**Background**

Small cable workshops still solder USB plugs by hand. A start-up that equips them needs a floor-standing USB cable soldering machine, run by one person, and wants the first ones in customers' hands soon. It expects to build 60 a year.

**Goals**

- 700 soldered cables an hour. The operator only lays the cables in, one at a time.
- Each cable's four cores are evened, trimmed, stripped by 4 mm and soldered to the plug's four pads.
- Plugs are poured in loose, no more than once an hour. Plugs and solder are refilled without tools.
- Build cost near US$6,000, with the first machines delivered four months after release of the drawings.

**Constraints**

- Cable: 4 mm jacket, up to 60 g, jacket already cut back by 25 mm. Conductors have seven 0.2 mm strands, 0.6 mm across.
- Plug: Type-C, 18 mm long overall. Shell 8.25 x 2.4 x 9.5 mm, board 8 x 0.8 mm, pads at 2 mm pitch.
- Floor space 1.25 x 0.9 m and height 1.2 m, apart from anything loose on the floor.
- No more than 200 kg. Two people must be able to move it across a workshop floor.
- Cables are laid in at a height of 700 to 900 mm.
- Supply: single-phase 220 V, 10 A; compressed air at 0.5 to 0.8 MPa.
- Indoor use, eight hours a day, among flux fumes and solder splashes.
- One stop control cuts motion, air and heating. Hands must be kept away from moving tools and hot parts.

## Design

**What a five-second cycle allows**

1. **Cycle.** 3,600 s / 700 = 5.1 s a cable. Levelling, stripping, soldering and release have to overlap, so each gets its own station.

2. **Transfer.** A single carriage would travel 420 mm out and back and add up all the station times. A dial with seven places at 70 mm pitch would be only 156 mm across, with the cable tails wound up in its middle. I choose a straight belt loop: cores point back to the tools, tails lie forward on a table.

3. **Step.** A 56-tooth AT5 pulley has a 280 mm circumference, so a quarter turn moves 70 mm. Sixteen carriers sit on a 1,120 mm belt, with shafts 420 mm apart. The iron's column reaches 75 mm to its right, so the place between soldering and stripping stays empty.

4. **Drive.** I estimate 6 kg moving, cables included. A 70 mm step in 0.4 s needs 4 x 0.07 / 0.4² = 1.75 m/s², so 10.5 N, or 0.47 N m at 44.6 mm. A NEMA 34 stepper rated 2.2 N m drives the shaft directly, without a reducer. The shaft and idler run on 6002 bearings.

5. **Placing the cores.** One full motor step is 1.4 mm at the belt, too coarse for pads at 2 mm pitch. A tapered pin therefore enters each carrier at the iron and pulls it true. A notched disc on the idler confirms the step.

**Cutting four cores without moving the cable**

6. **Motion.** Servo slides would place each tool freely, but every station needs only two positions. Air cylinders with stops serve the cost aim. Twin-rod units guide their own tables; the blades and the strip pull, which carry more, run on 12 mm profile rails.

7. **Blades.** Shearing 28 strands takes 28 x 0.0314 mm² x 160 MPa = 141 N. A 20 mm cylinder with a through rod gives 132 N at 0.5 MPa and would stall. The 25 mm one gives 206 N. The O1 blades are hardened and ground, with a shim setting a 0.05 mm shear gap. Dowel holes placed within 0.02 mm let spare blades go on.

8. **Strip pull.** I allow 15 N a core, so 60 N against the 20 mm cylinder's 132 N. The jacket's end butts on a shoulder in the carrier, so the clip doesn't take the pull. Rails 0.5 mm above the carriers stop them tipping.

**Four joints in one touch**

9. **Iron.** Soldering the pads one after another would take four strokes. One tip with four grooves does all four. It goes 0.9 mm past the board's surface, and springs take up the difference; with the iron's weight they press with an estimated 9 N. In an empty nest it stays 0.2 mm clear.

10. **Solder.** A stepper turns a roller by 64° on a 7.5 mm radius, which lays 8.4 mm of 0.8 mm wire across all pads, the full width of the tip. A cold comb holds the cores down until the joints set. The nest is hard-chromed 42CrMo4, which solder doesn't wet.

**Getting loose plugs into line**

11. **Bowl.** Magazines would need filling by hand. A 240 mm vibrating bowl takes an hour's plugs: 700 x 0.36 cm³, doubled for loose packing, is 500 cm³, under 25 mm deep inside the track, over the domed floor. Ten leaves lean 25° at 84 mm radius. A twist of 0.25° moves them 0.37 mm and lifts the bowl 0.17 mm; at 50 Hz that is 0.17 mm x 314² = 1.7 g. Bending across the flat stresses a leaf with 3 x 206,000 x 1.5 x 0.40 / 65² = 88 MPa; twist and edgewise bending add to that, and the total must be worked out against the leaves' fatigue limit before release.

12. **Chute.** A powered linear feeder would add a magnet and a controller. A chute dropping 155 mm costs less. The shallower of its two long slopes, 23°, has a tangent of 0.43, above the 0.3 I expect for friction; an air jet drives the queue over the level end. A shuttle lifts one plug and a pusher slides it into the nest.

**Carrying it all at working height**

13. **Frame.** Welded 40 x 40 x 2 mm tube makes a 620 mm cabinet under the transfer and a 505 mm stand under the bowl. The cores then run at 784 mm. Castors move the machine and screw feet level it.

14. **Supply.** Motor supply 160 W, feeder 200 W, iron 150 W and 24 V supply 156 W make 666 W; I count 700 W, or 3.2 A. Valves stand on the cabinet, so none exhausts among mains parts. Most leads enter the cabinet through a membrane plate or a partition seal. Looms to the moving slides have free spans. A 34 mm hose takes blown dross to the drawer.

**Force on the remaining axes**

- Level press and level draw: 85 N each; separator, pusher and release: 113 N each. Each moves under 1 kg, about 10 N.
- Iron: 85 N, of which only the spring force reaches the board.
- Solder guide and comb: 33 N.
- Solder feed: 0.3 N m / 7.5 mm = 40 N. The wire, gripped with 21 N, slips first.

**Making 60 a year without costly tooling**

- Frame: S235 tube, sawn and welded. Panels and doors: DC01, laser cut and bent.
- Side plates: 12 mm S235, laser cut, then bored on the mill for the bearings.
- Deck, columns and station brackets: 6061, milled and anodised, with dowels where tools must line up.
- Carriers: C45, milled. Clips: acetal, laser cut, with arms long enough to snap.
- Chute and bowl: mostly 304 sheet, cut, rolled and welded. The neck and dome are spun; the bowl gets a polyurethane coat for grip.
- Bowl base: sand-cast iron, because mass is its job and a pattern is cheap.
- Table: phenolic laminate, routed.
- Bought: cylinders, valves, motors, belt, pulleys, magnet, iron, controls, castors and lock.

**Assembly and service**

1. Weld and coat the frame; fit castors, feet and the loaded backplate.
2. Build the transfer at the bench on its rear plate and base plate, with the leveller, separator and release, then bolt it to the cabinet.
3. Screw the iron's column, the brackets and the chute to the deck from below, fit the deck, then add the remaining stations and the table.
4. Fit the solder feeder on its housing, then the two controllers inside. Build the bowl drive, set its 0.7 mm gap and fit the bowl. Align its outlet with the chute.
5. Pipe, wire, fit the drawer and doors, and test the stop circuit.

The spool comes off after one thumb screw. The chute's cover unscrews to clear a jam.

**Check against the brief**

- 700 an hour: to be tested. Motions at the iron take about 2.1 s (step 0.4, shuttle 0.27, pusher 0.4, comb 0.3, wire 0.29, iron 0.4), which leaves 3.0 s to melt and set.
- Operator only lays cables in: missed. The operator also holds a pedal for each step and takes finished cables off the table. A light curtain at the loading place must replace the pedal, so that the belt steps once the hand is out and stops if it comes back, and an air-driven sweeper must push finished cables into a box.
- Levelling, 4 mm strip and four joints: to be tested. The blades' 141 N leaves out the insulation.
- Hourly plug refill: volume met; feed rate to be tested. Refilling without tools: met.
- US$6,000: not costed. Air cylinders, the gravity chute and work without dies serve it.
- Four months: not shown; it needs the suppliers' lead times and a build schedule before release.
- Cable and plug: sizes met, with a 4.4 mm groove for the jacket and, for the plug, a slot 8.6 mm wide and a lane 18.8 mm wide for its 18 mm length; feeding to be tested.
- Size: about 1,100 x 785 x 1,075 mm, rear cords included. To be checked with guard and curtain, which have 150 mm of width, 115 mm of depth and 125 mm of height left.
- 200 kg: estimated at 165 kg, to be weighed. Moving by two people: to be tested.
- Loading height: met, 784 mm.
- Supply: met, 3.2 A; cylinders are sized at 0.5 MPa.
- Eight-hour duty among fumes and splashes: to be tested.
- Stop: one button drops motor power, feeder, iron, valves and air. To be tested; the tip stays hot for a while, so a fixed shield that only a tool removes must surround the iron.
- Hands kept away: missed. The belt steps only while a pedal is held, and the rail's mouth is 4 mm high, but the stations are open. I kept access for setting; a guard is needed before release. It must enclose belt, stations and sweeper but for the loading place, a slot for the tails and an outlet for finished cables too narrow for a hand, and opening it must trip the safety relay.

Other weak spots: the bowl's tooling must be tuned by hand to each plug, and the belt has neither brake nor encoder.

Guard, shield, curtain and sweeper aren't in the model below yet. All four must be drawn within the 35 kg left, and costed with the rest, before release. By then tests must also show that hands clear the curtain in the 4.7 s between steps, and that the belt stops before a returning hand gets from the curtain to it.

design.py (build123d, millimetres) builds the pieces and their assembly, and ends with product, the parts list, where each made piece names the folder of its shop programs. Part 1 of 6:

FILE: design.py
"""USB cable soldering machine: indexing belt, four air-driven stations and a bowl feeder on a welded cabinet."""

import functools
import math

from build123d import *


# A room is ((x0, x1), (y0, y1), (z0, z1)). A corner of an outline is (u, v), or (u, v, radius).
UP, DOWN, LEFT, RIGHT, FRONT, BACK = (0, 0, 1), (0, 0, -1), (-1, 0, 0), (1, 0, 0), (0, -1, 0), (0, 1, 0)
LOW = (Align.CENTER, Align.CENTER, Align.MIN)
COARSE = {3: 0.5, 4: 0.7, 5: 0.8, 6: 1, 8: 1.25, 10: 1.5, 12: 1.75, 16: 2}  # ISO 261 pitches
CLEAR = {3: 3.4, 4: 4.5, 5: 5.5, 6: 6.6, 8: 9, 10: 11, 12: 13.5}  # ISO 273 clearance holes
SINK = {3: 6.5, 4: 8, 5: 10, 6: 11, 8: 15}  # counterbores for ISO 4762 heads
CAP_HEAD = {3: (5.5, 2.5), 4: (7, 3), 5: (8.5, 4), 6: (10, 5), 8: (13, 6), 10: (16, 8)}  # diameter, key
NUT = {4: (7, 3.2), 5: (8, 4.7), 6: (10, 5.2), 8: (13, 6.8), 12: (18, 10.8), 16: (24, 14.8)}  # across flats, height
THIN_NUT = {8: ("M8", 13, 4), 10: ("M10x1.25", 16, 5)}  # ISO 4035: thread, across flats, height
BOLT_HEAD = {6: 4, 8: 5.3}
SHOULDER = {6: (5, 9.5, 10, 4.5, 3)}  # ISO 7379: thread and its length, head and its height, key
LEAD_IN = 0.5
DOWEL, DOWEL_L, DOWEL_IN, TIGHT, SLIP = 4, 12, 7, -0.02, 0.03  # ISO 2338 pins: pressed so deep into one piece, a slip fit in the other

# ---- Frame
TUBE, TUBE_WALL, TUBE_R, VENT_D = 40, 2, 4, 4.5
LENGTH, STEP_X = 920, 410
DEPTH = 450
UNDER, SHELF_Z, STAND_Z, CABINET_Z = 110, 262, 505, 620
TOP_T, PANEL_T, RUNNER_T, DOOR_T, HOOD_T = 5, 1.5, 3, 1.2, 2
SILL, PANEL_IN = UNDER + TUBE, 2  # panels are set back from the tubes' rounded corners
STAND_SPAN, CABINET_SPAN, CROSS_SPAN = STEP_X - TUBE, LENGTH - STEP_X - 2 * TUBE, DEPTH - 2 * TUBE
STAND_HEAD, CABINET_HEAD = STAND_Z - TOP_T - TUBE, CABINET_Z - TOP_T - TUBE  # undersides of the top rails
CABINET_X = STEP_X + TUBE + CABINET_SPAN / 2
RAIL_ROWS = (TUBE / 2, DEPTH - TUBE / 2)
FOOT_PLATE, FOOT_AT, CASTOR_AT, CASTOR_HOLES = (190, 90, 8), (20, 20), (150, 35), (61.5, 51.5)
CASTOR_TURNS = (-105, 140, -90, -90)
SHELF_LIP, HOSE_HOLE_D, HOSE_AT = 13, 50, (335, 70)
SMALL_WAY, LARGE_WAY = 16, 50  # holes for grommets
DOOR_GAP, DOOR_DEEP, PIVOT_IN = 2, 18, (9, 8)
RIVET_NUT = (7, 10, 1, 9)  # M5: body, flange, its thickness, length under it
DOOR_W, DOOR_H = (CABINET_SPAN - 3 * DOOR_GAP) / 2, CABINET_HEAD - SILL - 2 * DOOR_GAP
DOOR_Z, PIVOT_X, DOOR_SWING = (SILL + CABINET_HEAD) / 2, CABINET_SPAN / 2 - DOOR_GAP - PIVOT_IN[0], 115
CATCH_HOLES, CATCH_NUT = [(-25, 27), (25, 27)], (6.1, 9)  # flush M4 rivet nuts
BOLT_IN, BOLT_THROW = 45, 12  # the left door's bolt, from the doors' middle
DOOR_STUD_X, DOOR_STUD_Z, FLOOR_STUDS = (485, 845), 270, [(495, 140), (840, 140), (820, 340)]  # earth studs
LOCK_X, LOCK_FACE, LOCK_CUT, LOCK_SCREWS, SPINDLE_UP = 715, (28, 88, 4), (22, 60), 37, 18
CAM_REACH, CAM_W, CAM_SQUARE = 62, 18, 7
LOCK_BUTTON = (15, 22)  # its diameter, and how far it lies below the middle
DRAWER_FRONT, DRAWER_Z, HANDLE_SPAN = (366, 95), 199.5, 96
DRAWER_X, DRAWER_LONG, DRAWER_HIGH = TUBE + STAND_SPAN / 2, 348, 84
SLIDE_T, SLIDE_H, SLIDE_L, SLIDE_Y, SLIDE_HOLES, DRAWER_TRAVEL = 12.7, 35, 300, 195, (-110, 110), 240
DRAWER_W = STAND_SPAN - 2 * SLIDE_T
BAY, BAY_RIM, BAY_BACK_Z = ((0, 334), (DEPTH - 110, DEPTH), (0, 140)), 22, 100
BEZEL_RIM, BEZEL_SCREW_Z = (10, 27), 124  # its outer and inner edge, from the bay's outside
REGULATOR_AT, REGULATOR_HOLES, AIR_HOLE, DUMP_HOLE = (133, 336), (66, 58), (202, 339), (54, 335)
LEAD_HOLES, BAY_HOLE, PARTITION_HOLE = [(125, 200), (150, 200)], (162, 375), (320, 470)
# Leads enter the cabinet through seals, one hole for each
PARTITION_LEADS = {"feeder mains": 6, "feeder run": 4, "dump valve": 4, "pressure switch": 4, "pad fibre": 2.2, "lower fibre": 2.2, "upper fibre": 2.2, "station mains": 6}
ENTRY_AT, ENTRY_PLATE, ENTRY_CUT, ENTRY_SCREWS, ENTRY_PITCH = (640, 285), (146, 58, 12), (112, 36), (130, 32), 12  # cut-out of a 24-pole connector
SWITCH_LEAD, ENTRY_LEADS = 2.5, {"feed motor": 4, "air": 8, "index": 2.5, "cable fibre": 2.2, "lamp": 3, "valves": 6, "transfer motor": 7}
ISOLATOR_AT, BACK_GLANDS, PLUG_AT = (300, 527), [(868, 230), (868, 275)], (620, 500)  # mains cord and pedal lead
PEDAL, PEDAL_BASE, PEDAL_AT = (65, 90, 30), (65, 114, 3), (700, 575)  # stowed behind the machine; its lead reaches round to the table

# ---- Controls, all
BACKPLATE, BACKPLATE_Y, BACKPLATE_HOLES, STANDOFF_L = (380, 370, 4), DEPTH - 23.5, (356, 346), 20
DIN_Z, DIN_L, DIN_HOLES, EARTH_AT = 40, 350, (-167, 0, 167), (172, -30)
# width, height, depth, and the place on the backplate
PLATE_UNITS = {"Logic supply": (97, 159, 30, -118, -104), "Motor supply": (97, 159, 30, -14, -104), "Transfer driver": (57, 151, 97, 75, -104), "Feed driver": (34, 118, 76, 135, -104)}
RAIL_UNITS = {"Breaker": (36, 85, 70, -138), "Contactor": (45, 75, 85, -94), "Safety relay": (23, 100, 110, -57), "PLC": (140, 90, 75, 28), "Terminal row": (56, 50, 42, 128)}
VALVES, VALVE_PITCH, VALVE_PORTS, MANIFOLD_AT, MANIFOLD_HOLES = 12, 19, (-10, 10), (620, 375), (-139, 139)  # on the cabinet, away from the mains
VALVE_TOP, MANIFOLD_END = 77, (123, 38)  # height of the valves' ports; place and height of the air inlet and the plug
BAY_UNITS = {"Feeder controller": (110, 80, 75, 83), "Soldering station": (120, 85, 100, 245)}
BAY_UNIT_Y, BAY_UNIT_HOLES = DEPTH - 55, [(-30, -10), (30, -10)]
CONSOLE, CONSOLE_AT, CONSOLE_FOOT = (125, 150, 135), (850, 305), 14
CONSOLE_SCREWS = [(x, y) for x in (-45, 45) for y in (-83.5, 83.5)]
SCREEN_AT, SCREEN_CUT, STOP_AT, START_AT = (0, 26), (104, 70), (28, -44), (-28, -44)

# ---- Transfer. Its plates are drawn about the drive shaft.
DRIVE_X, SHAFT_Z, BELT_Y = 545, 720, -28
BELT_PITCH, PULLEY_TEETH, BELT_W, PULLEY_W = 5, 56, 25, 28  # AT5 to ISO 17396
STEP = BELT_PITCH * PULLEY_TEETH / 4  # a quarter turn
RUN = 6  # carriers on each straight
CENTRES = RUN * STEP
PITCH_R = BELT_PITCH * PULLEY_TEETH / (2 * math.pi)
BELT_BACK_R, BELT_LAND_R, BELT_TIP_R, BELT_TOOTH, BELT_FLANK = 45.9, 43.95, 42.75, 2.5, 25  # the tooth's width at its tip, and the angle of each flank
WORK_R = 64  # from the shafts up to the line of the cores
WORK_Z = SHAFT_Z + WORK_R
GAP, SIDE_T = 72, 12
FRONT_Y, REAR_Y = BELT_Y - GAP / 2, BELT_Y + GAP / 2  # inner faces of the side plates
FRONT_OUTLINE = [(-47, -58, 22), (405, -58), (438, -40), (438, 36), (412, 54), (-47, 54)]
REAR_OUTLINE = [(-102, -100), (378, -100), (438, -40), (438, 38), (-102, 38)]
BEARING, BEARING_LIP_D = (15, 32, 9), 26  # 6002
SHAFT_D, SHAFT_END_D, SHAFT_NOSE, KEY = 17, 14, 72, (5, 22, 3)  # DIN 6885 key: width, length, depth in the shaft
SHAFT_KEYS, MOTOR_KEY = [(SHAFT_D / 2, 0), (SHAFT_END_D / 2, 59)], 24  # radius and station
AXLE_L, AXLE_COLLAR, SLEEVE_D = 112, (18, 10), 19
DISC_D, DISC_T, DISC_OFF, DISC_NOTCH, DISC_SCREW_R = 116, 2, 30.5, (2, 8), 22
CROSS_X, CROSS_BLOCK, CROSS_SCREWS = (67, 197, 329), (20, 50), (-17, 17)
AXLE_BLOCK, AXLE_SCREWS, AXLE_TRAVEL = (24, 52, 12), (-17, 17), 3
JACK_X, JACK_BLOCK, JACK_SCREWS, JACK_L = 351, (15, 56, 12), (-20, 20), 60
MOTOR_HOLE, SLOT_SENSOR_SCREWS = (158, -27, SMALL_WAY), (-22, -10)
MOTOR, MOTOR_SQUARE, MOTOR_PILOT, HOUSING_L = (86, 80), 69.6, 73, 62  # NEMA 34
RAIL_X, RAIL_L, RAIL_SCREWS, RAIL_SCREW_Z, RAIL_RAMP = 190, 340, (-140, 0, 140), 32, (10, 1.5)
RAIL_SECTION = [(0, 25), (14, 25), (14, 46), (7.8, 46), (7.8, 50), (0, 50)]
TABLE = ((-24, 440), (-250, -66), (54, 62))
TABLE_TONGUE = ((-45, 10), (-76, -59.5))  # holds a finished cable up beside its clip while the carrier dives out from under it
CABLE_SENSOR_AT = (CENTRES, -100)  # looks up at the cable in the loading place, over the idler
TABLE_ARM, TABLE_ARM_X, TABLE_SCREWS_Y = (12, 150, 16), (63, 379), (-100, -205)
# A carrier is drawn about its work point: on the line of the cores, in its rear face.
CARRIER = ((-12, 12), (-56, 0), (-18, 2))
CABLE_GROOVE, JACKET_STOP, CORE_POCKET, CORE_PITCH = 4.4, (2.4, 8), (10, 6), 2  # a cable of 4 mm; Type-C pads
CLIP_T, CLIP_GAP, CLIP_FOOT_Z = 1.5, 2.4, -17  # the gap lies between the jaws' corners, before they are rounded
CLIP_SUNK = 0.2  # below the carrier's face, so that its foot stays off the rail
CLIP_ARM, CLIP_SLOT = (4.4, 5.8, -13.5), 1.2  # an arm's inner edge, its outer edge at the jaw, and its root; the slot that frees it
BELT_SCREWS_Y, CLAMP_BAR = (BELT_Y - 16, BELT_Y + 16), (6.4, 40, 5)
BELT_SQUEEZE, BAR_RIB, BAR_GROOVE, BAR_GAP = 0.3, 1.1, 3.5, 26.8  # the ribs take the AT5 tooth at its root
RELIEF_PLAY = 0.3  # on each side of a clamp bar's path into a pulley, more than the teeth's backlash
COMB_W, COMB_T, COMB_Z, COMB_SCREW_Z, PILOT_AT = 14, 0.8, (-13.5, 3.5), -9.5, (-8, -20)
CORES_X = [(k - 1.5) * CORE_PITCH for k in range(4)]

# ---- Bed
BASE = ((445, 915), (REAR_Y + SIDE_T, 210), (CABINET_Z, CABINET_Z + 20))
BASE_BOLTS = [(x, y) for x in (475, 870) for y in (65, 185)]
BASE_EDGE_X, RISER_X, RISER_T, RISER_SCREWS_Y, RISER_EDGE_Z = (480, 680, 880), (609.5, 790.5), 15, (100, 160), (652, 688)
RISER_DOWEL_Y, RISER_DOWEL_Z = 130, 670
DECK = ((520, 798), (REAR_Y + SIDE_T, 200), (735, 747))
DECK_NOTCH, DECK_SLOTS = (570, 40), [((609, 637), 76), ((743, 767), 40)]  # for the release, the separator and the scrap
SCRAP_SLOPE = (16, 9)  # length and depth of the bevel on the rear plate, under the blades
CUP, CUP_T, CUP_AT = (56, 70, 30), 1, (750, 55.5)
LAMP_AT = (777, 185)

# ---- Stations. Each station's pieces are drawn about its work point.
RELEASE_X, SOLDER_X, STRIP_X, LEVEL_X = (DRIVE_X + k * STEP for k in (0, 1, 3, 4))
DECK_Z, WALL_Z = DECK[2][1] - WORK_Z, SHAFT_Z + REAR_OUTLINE[-1][1] - WORK_Z  # tops of the deck and of the rear plate
WALL_Y = REAR_Y + SIDE_T / 2
STROKE = {"level press": 10, "level draw": 15, "blades": 15, "strip pull": 20, "separator": 20, "insertion": 40, "iron": 30, "solder guide": 15, "release": 10}
TWIN_W, TWIN_T, TWIN_DEAD, TWIN_RODS, TWIN_HOLES, TWIN_HOLE_IN, TWIN_TABLE = 48, 18, 55, (-17, 17), (-8, 8), 10, (2, 10)
# ISO 6432 faces. bore: barrel, length without the stroke, nose thread and pitch, nose length, rod, rod's reach, pitch and length of its thread, setting nut
ROUND = {25: (28, 66, 22, 1.5, 14, 10, 44, (1.25, 22), (22, 32)), 20: (26, 62, 22, 1.5, 12, 8, 40, (1.25, 20), (18, 24)), 10: (15, 55, 12, 1.25, 12, 4, 28, (0.7, 12), (10, 25))}
SMALL_PORT, LARGE_PORT = (5, 0.8, 4), (9.73, 0.907, 6)  # M5 and G1/8: diameter, pitch and depth
FLOATING_JOINT_L = 16  # from its shoulder to the face that the rod's lock nut bears on
GUIDE_L, GUIDE_HOLES, GUIDE_H, CARRIAGE_HOLES = 70, (-25, 0, 25), 13, (20, 15)  # miniature profile rail 12
RAIL_SEAT, CARRIAGE_SEAT = (12.05, 1.5), (27.05, 2)  # slots that place the blades' guide
# Leveller
LEVEL_DRAW_AT, LEVEL_PLATE = (-27, 75, -75), ((-26, 24), (42, 50), (-90, 0))
LEVEL_ARM, FINGER_SCREWS, FINGER_T = ((-14, 14), (6, 41), (20, 28)), [(-8, 24), (8, 24)], 1.5
ANVIL, ANVIL_SCREWS, ANVIL_RAMP = ((-15, 23), (8, 20), (WALL_Z, -0.6)), (-9, 9), (9, 4)
# Trim and strip
PULL_RAIL_Y, PULL_CARRIAGE_Y, PULL_Z = 80, 70, -15
SADDLE, SADDLE_WINDOW = ((-20, 20), (12, 92), (DECK_Z + GUIDE_H, -6)), (11, 36.5)  # its width and its rear end
STRIP_COLUMN, STRIP_COLUMN_SCREWS = ((-18, 18), (45, 57), (-6, 86)), [(-12, 51), (12, 51)]
STRIP_FOOT_SCREWS, STRIP_DOWELS = [(-6, 51), (6, 51)], [(-14.5, 51), (14.5, 51)]
BLADE_RAIL_Z, BLADE_CARRIAGE_Z = 33, 38
STRIP_HEAD, STRIP_ROD_Y, STOP_X, STOP_L = ((-18, 30), (6, 57), (86, 100)), 23, 24, 80
BLADE, BLADE_SCREWS, BLADE_SCREW_DOWN, BLADE_BEVEL, NOTCH = (36, 13, 1.5), (-9.5, 9.5), 9, 30, (1.4, 0.6)
BLADE_DOWEL, BLADE_DOWELS, SHIM_T, SLUG_WAY = 3, (-14.5, 14.5), 0.3, 12  # the shim is picked to give the shear gap; slugs drop between the spacers
BLADE_DOWEL_ZONE = 0.02  # position tolerance of the dowel holes in the blades and their seats
SHEAR_GAP, BLADE_OVERLAP, LOWER_EDGE_Z = 0.05, 0.4, -0.8  # the notches close on a conductor of 0.6; the stroke nut sets others
UPPER_EDGE_Z = LOWER_EDGE_Z - BLADE_OVERLAP + STROKE["blades"]
HOLDER = ((-18, 30), (SADDLE[1][0] + SHEAR_GAP + BLADE[2] + SHIM_T, 32), (18, 52))
STRIP_LENGTH = 4  # other spacers strip 2 to 10; above 4, the pull's stroke nut sets the saddle back by the difference
PULL_BRACKET, PULL_BRACKET_SCREWS = ((-19, 19), (146, 158), (DECK_Z, 3)), [(-13, 152), (13, 152)]
# Hold-down: a gallows beside the stripper and a bar across to the solder station
GALLOWS_X, GALLOWS_FEET_Y = (32, 42), (32, 52)
GALLOWS_OUTLINE = [(24, DECK_Z), (60, DECK_Z), (40, 56), (-52, 56), (-52, 4), (-40, 4), (-40, 42, 4), (24, 42, 4)]
BAR = ((-9, 183), (-52, -40), (56, 64))
BAR_Y, BAR_LEFT_X, HANGER_X, HOLD_SCREW_Z, HOLD_T = -46, -3, (68, 108), 10, 5
HANGER_OUTLINE, HANGER_W = [(-52, 4), (-40, 4), (-40, 56), (-58, 56), (-58, 36), (-52, 36, 3.5)], 15
HOLD_Z = CARRIER[2][1] + 0.5  # the rails keep the cable in its groove, and the carrier from tipping under the strip pull
HOLD_OUTLINE = [(34, HOLD_Z), (112, HOLD_Z), (118, 6), (118, 17), (34, 17)]
ENTRY_OUTLINE, ENTRY_SCREWS_Z = [(-14, HOLD_Z), (115, HOLD_Z), (131, 6), (131, 25, 9), (32, 25), (32, 10, 2), (-14, 7)], (9.5, 19.5)  # its mouth is too low for a finger
# Solder station
JOINT_Y = 10
COLUMN_Y, COLUMN_FEET, COLUMN_DOWELS = (78, 94), [(42, 86), (60, 86)], [(32, 86), (70, 86)]
COLUMN_OUTLINE = [(27, DECK_Z), (75, DECK_Z), (75, -22), (59, -6, 6), (59, 94), (35, 94, 6), (35, 145), (-3, 145), (-3, 84, 6), (-41, 84), (-41, 16), (27, 16, 6)]
IRON_CYLINDER_AT, BLOW_AT = (16, 78, 123), (40, 28.5)
BLOW_PIPE, BLOW_IN = (4, 0.8, 26, 10), 8  # diameter, wall, leg and bend; its length in the column
IRON_ARM_OUTLINE, IRON_ARM_Z, HANDLE_WAY = [(-15, -14, 4), (15, -14, 4), (15, 22, 6), (33, 56), (33, 77), (-1, 77), (-15, 44)], (101, 113), 21
IRON_CLAMP, FLOAT, FERRULE_D, FERRULE_FLAT = ((-11, 15), (-14, 34), (75, 91)), 3, 14, 6
FLOAT_PINS, FLOAT_PIN_L, FLOAT_BUSH = [(0, JOINT_Y - 16), (0, JOINT_Y + 16)], 30, (6.04, 10.03)  # the tip lies midway between them, so that the clamp doesn't cock
FLOAT_SPRING = (0.6, 8.5, 18, 10)  # wire, outside, free and fitted length; with the iron's weight the tip presses with 9 N
FLOAT_STOP_AT, FLOAT_STOP_L = (10, 28), 25
TIP_Z, TIP_BLADE, TIP_COLLAR, TIP_SHANK, TIP_GROOVE = 27.7, (8.4, 3, 12), (5, 16), (6, 12, 2.5), 1.5  # a board lifts the tip by 0.9; an empty nest stays 0.2 clear
GUIDE_BRACKET_OUTLINE, GUIDE_BRACKET_Z = [(-41, -52), (3, -52), (3, -40), (-17, -40, 4), (-17, 78), (-41, 78)], (64, 74)
GUIDE_BRACKET_SCREWS, GUIDE_ROD_AT, GUIDE_PIN_AT = [(-35, 69), (-23, 69)], (-28, -22), (-28, -4)
# The presser holds the cores on their pads until the joints have set. The needle lays the solder wire across all four.
PRESSER_Y, PRESSER_LEG, PRESSER_ARM, PRESSER_SCREWS = (6.2, 7.2), (26, 42), (-7, 21), [(30, 50), (38, 50)]
PRESSER_TEETH, PRESSER_NOTCH, PRESSER_FORK = 13.5, (1.6, 0.9, 0.7), (4.1, 5.1, 11.5)  # the fork's prongs centre the plug's board
GUIDE_BLOCK_OUTLINE = [(-35, -30), (PRESSER_LEG[1], -30), (PRESSER_LEG[1], PRESSER_Y[0]), (PRESSER_LEG[0], PRESSER_Y[0]), (PRESSER_LEG[0], -16, 4), (-20, -16, 4), (-20, 4), (-35, 4)]
GUIDE_BLOCK_Z, LOCATOR_L = (36, 54), 44
NEEDLE_AT, NEEDLE_HOLDER, NEEDLE_SCREWS = (10.5, 15.2), (PRESSER_LEG, (PRESSER_Y[1], 15), (11, 25)), [(30, 21), (38, 21)]
DROSS_X, DROSS_AT, DROSS_TUBE, DROSS_FEET_Y = (-44, -36), (JOINT_Y, 24), (25, 1.5, 80), (25.5, 34)
DROSS_OUTLINE = [(21, DECK_Z), (38.5, DECK_Z), (38.5, 20), (28, 44), (-7, 44), (-7, 7), (26, 7, 4), (26, -12), (21, -20)]  # the soldered plug passes under it
# Plug path. It takes a Type-C shell of 8.25 x 2.4 x 9.5 with a board of 8 x 0.8, which slides in under the stripped cores.
# Every floor lies below the one before it.
PLUG_Y, PLUG_SLOT, PLUG_FLOOR, PLUG_LONG = 50, 8.6, -3, 18
LANE, LANE_H = PLUG_LONG + 0.8, 3.2
NEST, NEST_SIDE_Y, NEST_SCREWS, NEST_DOWELS = ((-18, 18), (8.5, 36.5), (WALL_Z, PLUG_FLOOR + 2.8)), 26, (-13, 13), (-5.5, 5.5)
NEST_STOP, NEST_KERB, NEST_TONGUE = (14.5, PLUG_FLOOR + 0.5), -4.05, (7, 5, -12)  # the step passes 0.3 under the board
NEST_SEAT_Z, NEST_MOUTH = WALL_Z + 17, ((0, 37, PLUG_FLOOR - 1.5), 5)
POCKET_X, POCKET_Z = (-4, PLUG_SLOT / 2), PLUG_FLOOR + 0.5 - STROKE["separator"]  # the shuttle is drawn lowered
SHUTTLE_FOOT, SHUTTLE_Y, SEPARATOR_AT, INSERTION_AT = 8, (37, 63), (RISER_X[0] + RISER_T / 2 - SOLDER_X, PLUG_Y, -57), (0, 135, DECK_Z)
PUSHER_BLOCK, PUSHER_SCREWS = ((-14, 14), (113, 125), (-36, PLUG_FLOOR + 0.9)), [(-8, 119), (8, 119)]
PUSHER_STEP = (115, -23)  # the face and the top of the step that clears the separator's raised table
PUSHER_NOSE_Y, PUSHER_W, PUSHER_T = 64.2, 6.6, 1.5
RELEASE_AT, LIFTER, LIFTER_STEP, LIFTER_LIP = (0, REAR_Y + SIDE_T, -29), ((-14, 14), (2.5, 37), (-19, PLUG_FLOOR + 0.5)), (22, -11), (5, PLUG_FLOOR - 1.5)
# Chute: its floor in x and z, from the bowl's outlet to the shuttle. It ends level, roofed one plug high.
CHUTE = [(-320, 132), (-304, 131, 25), (-186, 45, 60), (-30, POCKET_Z - 0.1, 40), (-PLUG_SLOT / 2, POCKET_Z - 0.1)]
CHUTE_T, CHUTE_RISE, CHEEK_T, CHEEK_FLARE, CHUTE_SCREWS = 1, 4, (1.5, 3), (8, 1.2), [(-88, -18), (-66, -18)]
CHUTE_FOOT, CHUTE_FOOT_SCREWS = ((-94, -48), (PLUG_Y + LANE / 2 + CHEEK_T[1], 76), (DECK_Z, -8)), [(-77, 69), (-55, 69)]
GATE = ((-14, CHUTE[-1][0]), (-LANE / 2, LANE / 2), (CHUTE[-1][1] + CHUTE_RISE - CHUTE_T / 2, 1))
LUG, LUGS_ALONG = (8, 6), [(1, 13), (1, 110), (2, 137)]  # the straight of the chute that each lies on, and how far along it
JET_PIPE, JET_ALONG, JET_ANGLE = (3, 0.5, 25), (2, 45), 35  # blows the queue down into the shuttle
FORK_ALONG, FORK, FORK_T, FIBRE_HEAD_NUT = 40, (56, 20, 8), 1.5, (7, 4)

# ---- Bowl feeder. The drive is drawn about the top of its base, the bowl about its bottom.
BOWL_R, BOWL_T = 120, 1.5
BOWL_IN = BOWL_R - BOWL_T
BOWL_AT = (114, PLUG_Y + BOWL_IN + 0.1 - LANE / 2)  # the outlet's outer cheek lies just behind the line of the wall
FEEDER_PLATE, POST_L = ((4, 290), (36, 290), (678, 690)), 205
POSTS = [(x, y) for x in (95, 262) for y in (75, 265)]
BOWL_BASE_Z, BOWL_BASE, COVER_SEAT = 728, (232, 34), 9
BUFFER, BUFFER_R, BUFFER_TURNS = (20, 15), 80, (50, 170, 290)
COVER_ARC, WALL_ARC = (90.2, 449.8), (90.1, 449.9)  # their seams lie at the back
COVER_D, COVER_H, COVER_SCREWS, GLAND_TURN, GLAND_Z, PLATE_TURN = 230, 134, (20, 140, 200), 268, 64, 313
PACKS, PACK_R, LEAN, LEAF, SPACER = 5, 84, 25, (24, 11, 1.5), (8.4, 23, 4)
LEAF_WAIST = (12, 90)  # its width and the radius of its edges; it tunes the bowl, and lets the leaf give edgewise as the bowl twists
SPRING_BLOCK, SPRING_BOLT_UP, SPRING_BOLT_IN = (38, 22), 14, 30
CARRIER_DISC, AIR_GAP = (200, 20), 0.7
DRIVE_H = 108  # from the base up to the carrier disc
ARMATURE, ARMATURE_HOLES = (70, 56, 12), (-24, 24)
MAGNET, MAGNET_HOLES = (60, 56, DRIVE_H - ARMATURE[2] - AIR_GAP), (-38, 38)
BOWL_Z = BOWL_BASE_Z + DRIVE_H + CARRIER_DISC[1]
BOWL_H, TRAY_R, TRAY_H, TRAY_ARC, TRAY_SWEEP = 88, 180, 42, (-10, 280), 25
BOWL_THROW = 0.25  # degrees each way; at 50 Hz the plugs hop, with 1.7 g
NECK = [(5.5, 0.75), (110, 0.75, 4), (110, 17, 6), (130, 29.25, 6), (139, 29.25)]
NECK_H, FLOOR_T, FLOOR_HOLE = 30, 2, 60
DOME, HUB, HUB_RELIEF = [(5.5, 43.25), (20, 43.25, 10), (94, 32.75)], (40, 12), (30, 0.5)  # the hub's diameter and bore; its relief's diameter and depth
# The bowl's tooling. Places are a radius and an angle; heights are over the floor. Its coat is polyurethane, which grips the plugs.
TRACK_W, TRACK_PITCH, TRACK_ARC, TRACK_SUNK, TRACK_SLOT = 22, 28, (-428, 210), 0.2, 22  # one helix, which rises out of a slot in the floor
TRACK_R, TRACK_TOP = BOWL_IN - 0.03 - TRACK_W / 2, TRACK_PITCH * (TRACK_ARC[1] - TRACK_ARC[0]) / 360 - TRACK_SUNK
WIPER_GAP, WIPER_ARC, WIPER_AT = 3, (-25, 0, 4), 192
# The selector leans toward the wall. Its kerb and roof stand off the wall and leave a slot that only a plug's board enters.
# Any plug that doesn't lie board outward has its weight inside the ledge, and falls back into the bowl.
SELECTOR_TILT, SELECTOR_LOW, SELECTOR_LAP, SELECTOR_RIM = 7, 265, 0.3, (117.95, 1.4)  # the rim's radius, and how far its centre is set off
SELECTOR_EDGE = [(96.5, 210.3), (96.5, 238), (105.9, 239), (105.9, 256), (104.2, 260), (104.2, 270)]
KERB_EDGE, KERB_T, ROOF_Z, ROOF_RELIEF = [(125, 214), (109.7, 219.5, 15), (109.7, 270)], 0.6, (2, 10), (114, 232, 258)
PAD_SENSOR_AT, BOWL_JET = (113.5, 261), (266, 42.6, 1.5)  # a board that shows no pads is blown off the ledge; the jet's angle, height and bore
SLIM_HEAD_NUT = (5.5, 2.4)  # ISO 4032 M3; the head over the pads turns and lifts out beside the wall
OUTLET_L, OUTLET_SLOPE, OUTLET_Z, OUTLET_FLOOR, OUTLET_CHEEKS = 180, 4, 41.7, 2.5, (6, 3)
OUTLET_HEAD, OUTLET_FLARE, OUTLET_SCREWS = (20, 7), (8, 1.5), (30, 100, 170)
OUTLET_WINDOW, RETURN_WINDOW = (270, 316, 33, 80), (256, 278, 8)

# ---- Solder feeder, drawn about its motor's shaft in the front of its bracket
FEEDER_AT, FEEDER_T, FEEDER_BRACKET, FEEDER_FOOT = (312, DEPTH - 50, 695), 3, ((-110, 42), (-50, 42)), 30
FEEDER_FEET = [(-90, 20), (-40, 20)]
FEED_SQUARE, FEED_PILOT = 31, 22  # NEMA 17
ROLLER, ROLLER_Y, WIRE_D, WIRE_Y, WIRE_GROOVE = (16, 17), -2, 0.8, -13.5, (0.9, 0.5)
WIRE_Z = ROLLER[0] / 2 - WIRE_GROOVE[1] + WIRE_D / 2
FEED_PIVOT, FEED_SPRING_X, FEED_LEVER = (-30, 16), 23, ((-37, 29), (-9.9, -0.1), (10.5, 21.5))
FEED_EAR, FEED_EYE_D = ((-21, -12), (-17, FEED_LEVER[1][1]), (4, FEED_LEVER[2][1])), 1.5  # its eye leads the wire from the spool into the groove
FEED_SPRING = (0.8, 7, 21, 15.5)  # 21 N on the wire
FEED_GUIDE_OUTLINE, FEED_GUIDE_SCREWS = [(31, 0), (41, 0), (41, 41), (17, 41), (17, 33), (31, 33, 3.5)], [(36, 18), (36, 35)]
TUBE_PORT = (FEED_GUIDE_OUTLINE[1][0], WIRE_Y, WIRE_Z)
SPOOL_AT, SPOOL, SPOOL_AXLE = (-75, -12), (56, 39.6), (8, 40)
SOLDER_SHOT = 64  # degrees of the roller: 8.4 of wire, the width of the tip

HOSE_D, HOSE_RIB = 34, 6
HOSE_PATH = [(518, 10, 808), (490, 10, 808), (440, 10, 803), (369, 10, 781), (308, 10, 735), (283, 10, 673), (289, 22, 598), (319, 56, 535), (335, 70, 480), (338, 70, 400), (335, 70, 310), (335, 70, 252)]
LAMP_PATH = [(0, 0, 14), (8, -4, 60), (14, -22, 125), (-4, -45, 221), (-40, -68, 290), (-76, -88, 322), (-90, -104, 308)]
LAMP_AIM = (-0.1, -0.7, -0.7)


# ---------------------------------------------------------------- Features
def at(point, way=UP, x=None):
    """A place whose z points along way."""
    return Plane(origin=point, x_dir=x or (BACK if way in (LEFT, RIGHT) else RIGHT), z_dir=way).location


def row(origin, points, way=UP):
    return [origin * at(point, way) for point in points]


def grid(width, height):
    return [(u * width / 2, v * height / 2) for u in (-1, 1) for v in (-1, 1)]


def polar(radius, angle):
    return radius * math.cos(math.radians(angle)), radius * math.sin(math.radians(angle))


def about(size):
    return -size / 2, size / 2


def block(x, y, z, mode=Mode.ADD):
    with Locations((x[0], y[0], z[0])):
        Box(x[1] - x[0], y[1] - y[0], z[1] - z[0], align=Align.MIN, mode=mode)


def boss(points, way, d, length, mode=Mode.ADD):
    with Locations(*[at(point, way) for point in points]):
        Cylinder(d / 2, length, align=LOW, mode=mode)


def drill(points, way, d, depth):
    boss(points, way, d, depth, Mode.SUBTRACT)


def tap(points, way, m, depth, pitch=None):
    """Blind threads, drilled three pitches deeper."""
    pitch = pitch or COARSE[m]
    drill(points, way, m, depth)
    drill(points, way, round(m - pitch, 1), depth + 3 * pitch)


def counterbore(points, way, m, through, sunk=None):
    drill(points, way, CLEAR[m], through)
    drill(points, way, SINK[m], sunk or m + 0.5)


def countersink(points, way, m, through):
    with Locations(*[at(point, way) for point in points]):
        Cylinder(CLEAR[m] / 2, through, align=LOW, mode=Mode.SUBTRACT)
        Cone(1.12 * m, m / 2, 0.62 * m, align=LOW, mode=Mode.SUBTRACT)


def seat(point, way, d, depth):
    """A bore with a lead-in."""
    with Locations(at(point, way)):
        Cylinder(d / 2, depth, align=LOW, mode=Mode.SUBTRACT)
        Cone(d / 2 + LEAD_IN, d / 2, LEAD_IN, align=LOW, mode=Mode.SUBTRACT)


def ream(points, way, d, depth):
    """Blind holes for dowels, drilled deeper than they are reamed."""
    for point in points:
        seat(point, way, d, depth)
    drill(points, way, round(d - 0.2, 1), depth + 1)


def vee(point, way, long, deep):
    """What a 90 degree cutter takes from the side of way, as its tip runs along x through the point."""
    with BuildPart(mode=Mode.PRIVATE) as groove:
        slab(outline([(0, 0), (deep, deep), (-deep, deep)]), "X", about(long))
        with Locations((-long / 2, 0, 0), (long / 2, 0, 0)):
            Cone(0, deep, deep, align=LOW)
    add(at(point, way) * groove.part, mode=Mode.SUBTRACT)


def outline(corners):
    with BuildSketch() as sketch:
        Polygon(*[corner[:2] for corner in corners], align=None)
        for corner in corners:
            if len(corner) == 3:
                fillet(sketch.vertices().sort_by_distance(corner[:2])[0], corner[2])
    return sketch.sketch


def polar_outline(corners):
    """Its corners are a radius and an angle, and may be rounded. Between two of one radius it follows their circle."""
    with BuildSketch() as sketch:
        with BuildLine():
            for (r, a, *_), (next_r, b, *_) in zip(corners, corners[1:] + corners[:1]):
                if r == next_r:
                    ThreePointArc(polar(r, a), polar(r, (a + b) / 2), polar(r, b))
                else:
                    Line(polar(r, a), polar(next_r, b))
        make_face()
        for r, a, *radius in corners:
            if radius:
                fillet(sketch.vertices().sort_by_distance(polar(r, a))[0], *radius)
    return sketch.sketch


def mirrored(half):
    """The corners of an outline that is symmetric about u = 0."""
    return half + [(-u, *rest) for u, *rest in half[::-1]]


def rounded(x, y, radius):
    return outline([(x[0], y[0], radius), (x[1], y[0], radius), (x[1], y[1], radius), (x[0], y[1], radius)])


def slab(sketch, axis, span, mode=Mode.ADD):
    """Extrudes a sketch between two stations on an axis. Its u and v are y and z for X, x and z for Y, x and y for Z."""
    plane, way = {"X": (Plane.YZ, RIGHT), "Y": (Plane.XZ, BACK), "Z": (Plane.XY, UP)}[axis]
    extrude(Pos(Vector(way) * span[0]) * (plane * sketch), amount=span[1] - span[0], dir=way, mode=mode)


def beside(path, off):
    """The line that runs off to the left of a path, with its bends concentric."""
    points = [Vector(corner[:2]) for corner in path]
    ways = [(b - a).normalized() for a, b in zip(points, points[1:])]
    line = []
    for corner, point, a, b in zip(path, points, ways[:1] + ways, ways + ways[-1:]):
        spot = point + Vector(-a.Y - b.Y, a.X + b.X) * (off / (1 + a.dot(b)))
        line.append((spot.X, spot.Y, *[radius - math.copysign(1, a.cross(b).Z) * off for radius in corner[2:]]))
    return line


def strip(path, thickness):
    """The section of a bent sheet about its middle line."""
    return outline(beside(path, -thickness / 2) + beside(path, thickness / 2)[::-1])


def channel(width, height, t):
    """A U with its back on v = 0, bent to an inside radius of one thickness."""
    u = (width - t) / 2
    return strip([(-u, height), (-u, t / 2, 1.5 * t), (u, t / 2, 1.5 * t), (u, height)], t)


def pan(width, length, height, t):
    """A sheet with four flanges and relieved corners."""
    block(about(width - 4 * t), about(length - 4 * t), (0, t))
    slab(channel(width, height, t), "Y", about(length - 5 * t))
    slab(channel(length, height, t), "X", about(width - 5 * t))


def spin(sketch, mode=Mode.ADD):
    """Revolves a sketch of radius and height about z."""
    revolve(Plane.XZ * sketch, Axis.Z, mode=mode)


def arc_wall(radii, heights, angles, mode=Mode.ADD):
    section = outline([(radii[0], heights[0]), (radii[1], heights[0]), (radii[1], heights[1]), (radii[0], heights[1])])
    revolve(Rot(0, 0, angles[0]) * (Plane.XZ * section), Axis.Z, angles[1] - angles[0], mode=mode)


def keyway(radius, station):
    """In the +y side of a shaft along z."""
    wide, long, deep = KEY
    with BuildSketch() as slot:
        SlotOverall(long, wide, rotation=90)
    slab(Pos(0, station) * slot.sketch, "Y", (radius - deep, radius), Mode.SUBTRACT)


def hexagon(across, span, mode=Mode.ADD):
    slab(outline([polar(across / math.sqrt(3), 60 * k) for k in range(6)]), "Z", span, mode)


# ---------------------------------------------------------------- Places that several pieces share
# Twin-rod cylinders about their station's work point: z along the rods, y into the face that they lie on.
LEVEL_DRAW = at(LEVEL_DRAW_AT, FRONT, UP)
LEVEL_PRESS = at((0, LEVEL_PLATE[1][0], LEVEL_PLATE[2][1]), UP, RIGHT)
SEPARATOR = at(SEPARATOR_AT, UP, BACK)
INSERTION = at(INSERTION_AT, FRONT, LEFT)
IRON_CYLINDER = at(IRON_CYLINDER_AT, DOWN, LEFT)
RELEASE = at(RELEASE_AT, UP, LEFT)
CHUTE_SLOPES = [math.degrees(math.atan2(a[1] - b[1], b[0] - a[0])) for a, b in zip(CHUTE, CHUTE[1:])]
# On the middle of the chute's floor, with x down the slope
FORK_PLACE, JET_PLACE, *LUG_PLACES = (Pos(CHUTE[k][0], 0, CHUTE[k][1]) * Rot(0, CHUTE_SLOPES[k], 0) * Pos(along, 0, 0) for k, along in [(1, FORK_ALONG), JET_ALONG, *LUGS_ALONG])
LUG_Z = CHUTE_RISE + (CHUTE_T + LUG[1]) / 2
# The holes of the two cable seals, with their diameters
PARTITION_WAYS = {name: (*polar(13, 45 * k), d) for k, (name, d) in enumerate(PARTITION_LEADS.items())}
ENTRY_WAYS = {(n, k): ((n - 4) * ENTRY_PITCH, (k - 1) * ENTRY_PITCH, SWITCH_LEAD) for n in range(len(STROKE)) for k in (0, 1)}
ENTRY_WAYS |= {name: ((n - 4) * ENTRY_PITCH, ENTRY_PITCH, d) for n, (name, d) in zip((0, 2, 3, 4, 5, 6, 8), ENTRY_LEADS.items())}
PACK_PLACES = [Rot(0, 0, 360 * k / PACKS) * Pos(PACK_R, 0, 0) for k in range(PACKS)]
ON_BLOCK = Rot(LEAN - 90, 0, 0) * Rot(0, 0, 180) * Pos(0, SPRING_BOLT_UP, 0)  # z out of a spring block's face, y up the leaf


# ---------------------------------------------------------------- Frame
def frame_tube(length):
    """Square tube along x, with a vent in its back for welding."""
    slab(rounded(about(TUBE), about(TUBE), TUBE_R), "X", about(length))
    slab(rounded(about(TUBE - 2 * TUBE_WALL), about(TUBE - 2 * TUBE_WALL), TUBE_R - TUBE_WALL), "X", about(length), Mode.SUBTRACT)
    drill([(0, TUBE / 2, 0)], FRONT, VENT_D, TUBE_WALL)


def make_stand_post():
    with BuildPart() as post:
        frame_tube(STAND_Z - TOP_T - UNDER)
    return post.part


def make_cabinet_post():
    with BuildPart() as post:
        frame_tube(CABINET_Z - TOP_T - UNDER)
    return post.part


def make_stand_rail():
    with BuildPart() as rail:
        frame_tube(STAND_SPAN)
    return rail.part


def make_cross_rail():
    with BuildPart() as rail:
        frame_tube(CROSS_SPAN)
    return rail.part


def make_back_rail():
    with BuildPart() as rail:
        frame_tube(CABINET_SPAN)
    return rail.part


def make_door_rail():
    with BuildPart() as rail:
        frame_tube(CABINET_SPAN)
        drill([(side * PIVOT_X, PIVOT_IN[1] - TUBE / 2, TUBE / 2) for side in (-1, 1)], DOWN, RIVET_NUT[0], TUBE_WALL)  # door pivots
        drill([(x, y - TUBE / 2, TUBE / 2) for x, y in CATCH_HOLES], DOWN, CATCH_NUT[0], TUBE_WALL)  # magnetic catch
        drill([(BOLT_IN, PIVOT_IN[1] - TUBE / 2, TUBE / 2)], DOWN, 7.5, TUBE_WALL)  # in the upper rail it takes the door bolt
    return rail.part


def make_foot_plate():
    long, wide, t = FOOT_PLATE
    with BuildPart() as plate:
        slab(rounded((0, long), (0, wide), TUBE_R), "Z", about(t))
        drill([(*FOOT_AT, t / 2)], DOWN, 16, t)  # M16
        drill([(CASTOR_AT[0] + x, CASTOR_AT[1] + y, t / 2) for x, y in grid(*CASTOR_HOLES)], DOWN, 8, t)  # M8
    return plate.part


def make_stand_top():
    with BuildPart() as top:
        slab(outline([(0, 0, TUBE_R), (STEP_X, 0), (STEP_X, DEPTH), (0, DEPTH, TUBE_R)]), "Z", (0, TOP_T))
        block((STEP_X, STEP_X + PANEL_IN), (TUBE, DEPTH - TUBE), (0, TOP_T))
        drill([(*post, 0) for post in POSTS], UP, CLEAR[12], TOP_T)
        drill([(*HOSE_AT, 0)], UP, HOSE_HOLE_D, TOP_T)
        drill([(*BAY_HOLE, 0)], UP, LARGE_WAY, TOP_T)
        drill([(*hole, 0) for hole in LEAD_HOLES], UP, SMALL_WAY, TOP_T)
        drill([(unit[3] + x, BAY_UNIT_Y + y, 0) for unit in BAY_UNITS.values() for x, y in BAY_UNIT_HOLES], UP, 5.5, TOP_T)
    return top.part


def make_cabinet_top():
    with BuildPart() as top:
        slab(rounded((0, LENGTH - STEP_X), (0, DEPTH), TUBE_R), "Z", (0, TOP_T))
        with Locations((ENTRY_AT[0] - STEP_X, ENTRY_AT[1])):
            block(*map(about, ENTRY_CUT), (0, TOP_T), Mode.SUBTRACT)
            drill([(x, y, 0) for x, y in grid(*ENTRY_SCREWS)], UP, 5, TOP_T)  # M5
        drill([(MANIFOLD_AT[0] + x - STEP_X, MANIFOLD_AT[1], 0) for x in MANIFOLD_HOLES], UP, 4, TOP_T)  # M4
        drill([(x - STEP_X, y, 0) for x, y in BASE_BOLTS], UP, CLEAR[8], TOP_T)
        with Locations((CONSOLE_AT[0] - STEP_X, CONSOLE_AT[1])):
            drill([(x, y, 0) for x, y in CONSOLE_SCREWS], UP, 4, TOP_T)  # M4
            drill([(0, 0, 0)], UP, LARGE_WAY, TOP_T)
    return top.part


def make_shelf():
    t = PANEL_T
    with BuildPart() as shelf:
        slab(strip([(t / 2, -SHELF_LIP), (t / 2, -t / 2, 1.5 * t), (DEPTH - TUBE + PANEL_IN, -t / 2)], t), "X", (TUBE, STEP_X))
        block((0, STEP_X + PANEL_IN), (TUBE, DEPTH - TUBE), (-t, 0))
        drill([(*HOSE_AT, 0)], DOWN, HOSE_D + 6, t)
    return shelf.part


def make_runner_plate():
    with BuildPart() as plate:
        block(about(RUNNER_T), (TUBE, DEPTH - TUBE), (0, SHELF_Z - PANEL_T - SILL))
        drill([(-RUNNER_T / 2, SLIDE_Y + y, DRAWER_Z - SILL) for y in SLIDE_HOLES], RIGHT, CLEAR[4], RUNNER_T)
    return plate.part


def make_stand_back():
    with BuildPart() as panel:
        block((TUBE, STEP_X), (0, PANEL_T), (0, STAND_HEAD - SILL))
        drill([(REGULATOR_AT[0] + x, 0, REGULATOR_AT[1] + z - SILL) for x, z in grid(*REGULATOR_HOLES)], BACK, CLEAR[4], PANEL_T)
        drill([(x, 0, z - SILL) for x, z in (AIR_HOLE, DUMP_HOLE)], BACK, SMALL_WAY, PANEL_T)
    return panel.part


def make_stand_side():
    with BuildPart() as panel:
        block((0, PANEL_T), (TUBE, DEPTH - TUBE), (0, STAND_HEAD - SHELF_Z))
    return panel.part


def make_partition():
    foot = SHELF_Z - PANEL_T
    with BuildPart() as panel:
        block((0, PANEL_T), (TUBE, DEPTH - TUBE), (0, CABINET_HEAD - foot))
        drill([(0, PARTITION_HOLE[0], PARTITION_HOLE[1] - foot)], RIGHT, LARGE_WAY, PANEL_T)
        drill([(0, PARTITION_HOLE[0], AIR_HOLE[1] - foot)], RIGHT, SMALL_WAY, PANEL_T)
    return panel.part


def make_cabinet_side():
    y, z = ISOLATOR_AT
    with BuildPart() as panel:
        block((-PANEL_T, 0), (TUBE, DEPTH - TUBE), (0, CABINET_HEAD - SILL))
        drill([(0, y, z - SILL)], LEFT, 12, PANEL_T)
        drill([(0, y + side * 18, z - SILL) for side in (-1, 1)], LEFT, CLEAR[4], PANEL_T)
    return panel.part


def make_cabinet_back():
    with BuildPart() as panel:
        block(about(CABINET_SPAN), (-PANEL_T, 0), about(CABINET_HEAD - SILL))
        drill([(x, 0, z) for x, z in grid(*BACKPLATE_HOLES)], FRONT, CLEAR[5], PANEL_T)
        drill([(x - CABINET_X, 0, z - DOOR_Z) for x, z in BACK_GLANDS], FRONT, 12.3, PANEL_T)
        for z in (-130, 150):  # vents
            for k in range(8):
                slab(Pos((k - 3.5) * 16, z) * rounded(about(5), about(50), 2), "Y", (-PANEL_T, 0), Mode.SUBTRACT)
    return panel.part


def make_cabinet_floor():
    with BuildPart() as panel:
        block(about(CABINET_SPAN), about(CROSS_SPAN), (0, PANEL_T))
    return panel.part


def make_bay_hood():
    (x0, x1), (y0, y1), (_, high) = BAY
    with BuildPart() as hood:
        slab(Pos((x0 + x1) / 2, high) * Rot(0, 0, 180) * channel(x1 - x0, high, HOOD_T), "Y", (HOOD_T, y1 - y0 - HOOD_T))
        drill([(FEEDER_AT[0] + x, FEEDER_AT[1] + y - y0, high) for x, y in FEEDER_FEET], DOWN, CLEAR[4], HOOD_T)
    return hood.part


def bay_end():
    (x0, x1), _, (_, high) = BAY
    slab(outline([(x0, 0), (x1, 0), (x1, high, 2 * HOOD_T), (x0, high, 2 * HOOD_T)]), "Y", (0, HOOD_T))


def make_bay_front():
    with BuildPart() as front:
        bay_end()
        block((BAY_RIM, BAY[0][1] - BAY_RIM), (0, HOOD_T), (0, BAY[2][1] - BAY_RIM), Mode.SUBTRACT)
        drill([(sum(BAY[0]) / 2, 0, BEZEL_SCREW_Z)], BACK, 4, HOOD_T)  # M4
    return front.part


def make_bay_bezel():
    (_, wide), _, (_, high) = BAY
    with BuildPart() as bezel:
        for rim, mode in zip(BEZEL_RIM, (Mode.ADD, Mode.SUBTRACT)):
            slab(outline([(rim, 0), (wide - rim, 0), (wide - rim, high - rim, 2), (rim, high - rim, 2)]), "Y", (-PANEL_T, 0), mode)
        drill([(wide / 2, 0, BEZEL_SCREW_Z)], FRONT, CLEAR[4], PANEL_T)
    return bezel.part


def make_bay_back():
    with BuildPart() as back:
        bay_end()
        drill([(BAY_HOLE[0], 0, BAY_BACK_Z)], BACK, LARGE_WAY, HOOD_T)
    return back.part


def door_pan(hinge):
    """Face on z = 0, flanges toward +z, the pivots at that side of x."""
    pan(DOOR_W, DOOR_H, DOOR_DEEP, DOOR_T)
    drill([(hinge * (DOOR_W / 2 - PIVOT_IN[0]), -DOOR_H / 2, PIVOT_IN[1])], BACK, 6.2, DOOR_H)

def make_left_door():
    with BuildPart() as door:
        door_pan(-1)
        drill([((DOOR_W + DOOR_GAP) / 2 - BOLT_IN, -DOOR_H / 2, PIVOT_IN[1])], BACK, 7, DOOR_T)  # for its bolt
    return door.part


def make_right_door():
    x = LOCK_X - CABINET_X - (DOOR_W + DOOR_GAP) / 2
    with BuildPart() as door:
        door_pan(1)
        slab(Pos(x, 0) * rounded(about(LOCK_CUT[0] + 0.4), about(LOCK_CUT[1] + 0.4), 1), "Z", (0, DOOR_T), Mode.SUBTRACT)
        drill([(x, side * LOCK_SCREWS, 0) for side in (-1, 1)], UP, CLEAR[4], DOOR_T)
    return door.part


def make_lock_cam():
    with BuildPart() as cam:
        slab(rounded((-CAM_REACH, CAM_W / 2), about(CAM_W), 5), "Z", (0, HOOD_T))
        block(about(CAM_SQUARE + 0.2), about(CAM_SQUARE + 0.2), (0, HOOD_T), Mode.SUBTRACT)
    return cam.part


def make_drawer_front():
    with BuildPart() as front:
        pan(*DRAWER_FRONT, DOOR_DEEP, DOOR_T)
        drill([(side * HANDLE_SPAN / 2, 7, 0) for side in (-1, 1)], UP, CLEAR[4], DOOR_T)
    return front.part


def make_drawer_tray():
    with BuildPart() as tray:
        slab(channel(DRAWER_W, DRAWER_HIGH, DOOR_T), "Y", (DOOR_T, DRAWER_LONG))
        drill([(-DRAWER_W / 2, SLIDE_Y + y, DRAWER_HIGH / 2) for y in SLIDE_HOLES], RIGHT, CLEAR[4], DRAWER_W)
    return tray.part


def make_drawer_back():
    half, r = DRAWER_W / 2, 2 * DOOR_T
    with BuildPart() as back:
        slab(outline([(-half, 0, r), (half, 0, r), (half, DRAWER_HIGH), (-half, DRAWER_HIGH)]), "Y", (0, DOOR_T))
    return back.part


def backplate_holes():
    """Tapped holes for the units and the rail."""
    units = [(x, z + side * (high / 2 + 6)) for _, high, _, x, z in PLATE_UNITS.values() for side in (-1, 1)]
    return units + [(x, DIN_Z) for x in DIN_HOLES]


def make_backplate():
    wide, high, t = BACKPLATE
    with BuildPart() as plate:
        slab(rounded(about(wide), (-high / 2 - 17, high / 2), 4), "Z", (-t, 0))
        drill([(x, y, 0) for x, y in grid(*BACKPLATE_HOLES)], DOWN, CLEAR[5], t)
        drill([(x, y, 0) for x, y in backplate_holes() + [EARTH_AT]], DOWN, 4, t)  # M4
    return plate.part


def make_console_hood():
    wide, long, high = CONSOLE
    t, u = PANEL_T, (long - PANEL_T) / 2
    hat = [(-u - CONSOLE_FOOT, t / 2), (-u, t / 2, 1.5 * t), (-u, high - t / 2, 1.5 * t), (u, high - t / 2, 1.5 * t), (u, t / 2, 1.5 * t), (u + CONSOLE_FOOT, t / 2)]
    with BuildPart() as hood:
        slab(strip(hat, t), "X", about(wide))
        slab(Pos(*SCREEN_AT) * rounded(about(SCREEN_CUT[0] + 0.4), about(SCREEN_CUT[1] + 0.4), 1), "Z", (high - t, high), Mode.SUBTRACT)
        drill([(*STOP_AT, high), (*START_AT, high)], DOWN, 22.3, t)  # 22 mm control buttons
        drill([(x, y, 0) for x, y in CONSOLE_SCREWS], UP, CLEAR[4], t)
    return hood.part


def make_console_side():
    _, long, high = CONSOLE
    with BuildPart() as side:
        slab(outline([(-long / 2, 0), (long / 2, 0), (long / 2, high, 2 * PANEL_T), (-long / 2, high, 2 * PANEL_T)]), "X", about(PANEL_T))
    return side.part


# ---------------------------------------------------------------- Bed
def span(room, k):
    return room[k][1] - room[k][0]


def twin_holes(place):
    """Where the two screws of a twin-rod cylinder enter the face that it lies on."""
    return [tuple((place * Pos(x, 0, -TWIN_HOLE_IN)).position) for x in TWIN_HOLES]


def make_base_plate():
    (x0, _), (y0, _), _ = BASE
    t = span(BASE, 2)
    with BuildPart() as plate:
        block((0, span(BASE, 0)), (0, span(BASE, 1)), (0, t))
        counterbore([(x - x0, y - y0, t) for x, y in BASE_BOLTS], DOWN, 8, t, 9)
        counterbore([(x - x0, y - y0, 0) for x in RISER_X for y in RISER_SCREWS_Y], UP, 6, t, 10)
        tap([(x - x0, 0, t / 2) for x in BASE_EDGE_X], BACK, 6, 14)
    return plate.part


def make_riser():
    (_, y1), foot = DECK[1], BASE[2][1]
    high = DECK[2][0] - foot
    with BuildPart() as riser:
        block(about(RISER_T), (DECK[1][0], y1), (0, high))
        tap([(0, y, 0) for y in RISER_SCREWS_Y], UP, 6, 12)
        tap([(0, y, high) for y in RISER_SCREWS_Y], DOWN, 6, 12)
        tap([(0, DECK[1][0], z - foot) for z in RISER_EDGE_Z], BACK, 6, 14)
        drill([(RISER_T / 2, y, z + WORK_Z - foot) for _, y, z in twin_holes(LEVEL_DRAW) + twin_holes(SEPARATOR)], LEFT, 4, RISER_T)  # M4
        ream([(0, RISER_DOWEL_Y, high)], DOWN, DOWEL + TIGHT, DOWEL_IN)
        ream([(0, DECK[1][0], RISER_DOWEL_Z - foot)], BACK, DOWEL + TIGHT, DOWEL_IN)
    return riser.part


def deck_feet():
    """The screws that come up through the deck, by thread: x and y in the machine."""
    solder = lambda points: [(SOLDER_X + x, y) for x, y in points]
    stripper = lambda points: [(STRIP_X + x, y) for x, y in points]
    return {
        4: solder([(sum(DROSS_X) / 2, y) for y in DROSS_FEET_Y]),
        5: stripper(PULL_BRACKET_SCREWS + [(sum(GALLOWS_X) / 2, y) for y in GALLOWS_FEET_Y]) + solder(CHUTE_FOOT_SCREWS),
        6: solder(COLUMN_FEET),
    }


def make_deck():
    (x0, x1), (y0, y1), _ = DECK
    t, (notch_x, notch_y) = span(DECK, 2), DECK_NOTCH
    slots = [corner for (left, right), y in DECK_SLOTS for corner in ((left, y0), (left, y, 3.5), (right, y, 3.5), (right, y0))]
    with BuildPart() as deck:
        slab(Pos(-x0, -y0) * outline([(notch_x, y0), *slots, (x1, y0), (x1, y1), (x0, y1), (x0, notch_y), (notch_x, notch_y, 3.5)]), "Z", (0, t))
        with Locations((-x0, -y0)):
            for m, points in deck_feet().items():
                counterbore([(x, y, 0) for x, y in points], UP, m, t, 7)
            counterbore([(x, y, t) for x in RISER_X for y in RISER_SCREWS_Y], DOWN, 6, t)
            drill([(SOLDER_X + x, y, t) for x, y, _ in twin_holes(INSERTION)], DOWN, 4, t)  # M4
            drill([(STRIP_X, PULL_RAIL_Y + y, t) for y in GUIDE_HOLES], DOWN, 3, t)  # M3
            drill([(*LAMP_AT, t)], DOWN, 8, t)  # M8
            for x in RISER_X:
                seat((x, RISER_DOWEL_Y, 0), UP, DOWEL + SLIP, t)
            for x, y in COLUMN_DOWELS:
                seat((SOLDER_X + x, y, t), DOWN, DOWEL + SLIP, t)
    return deck.part
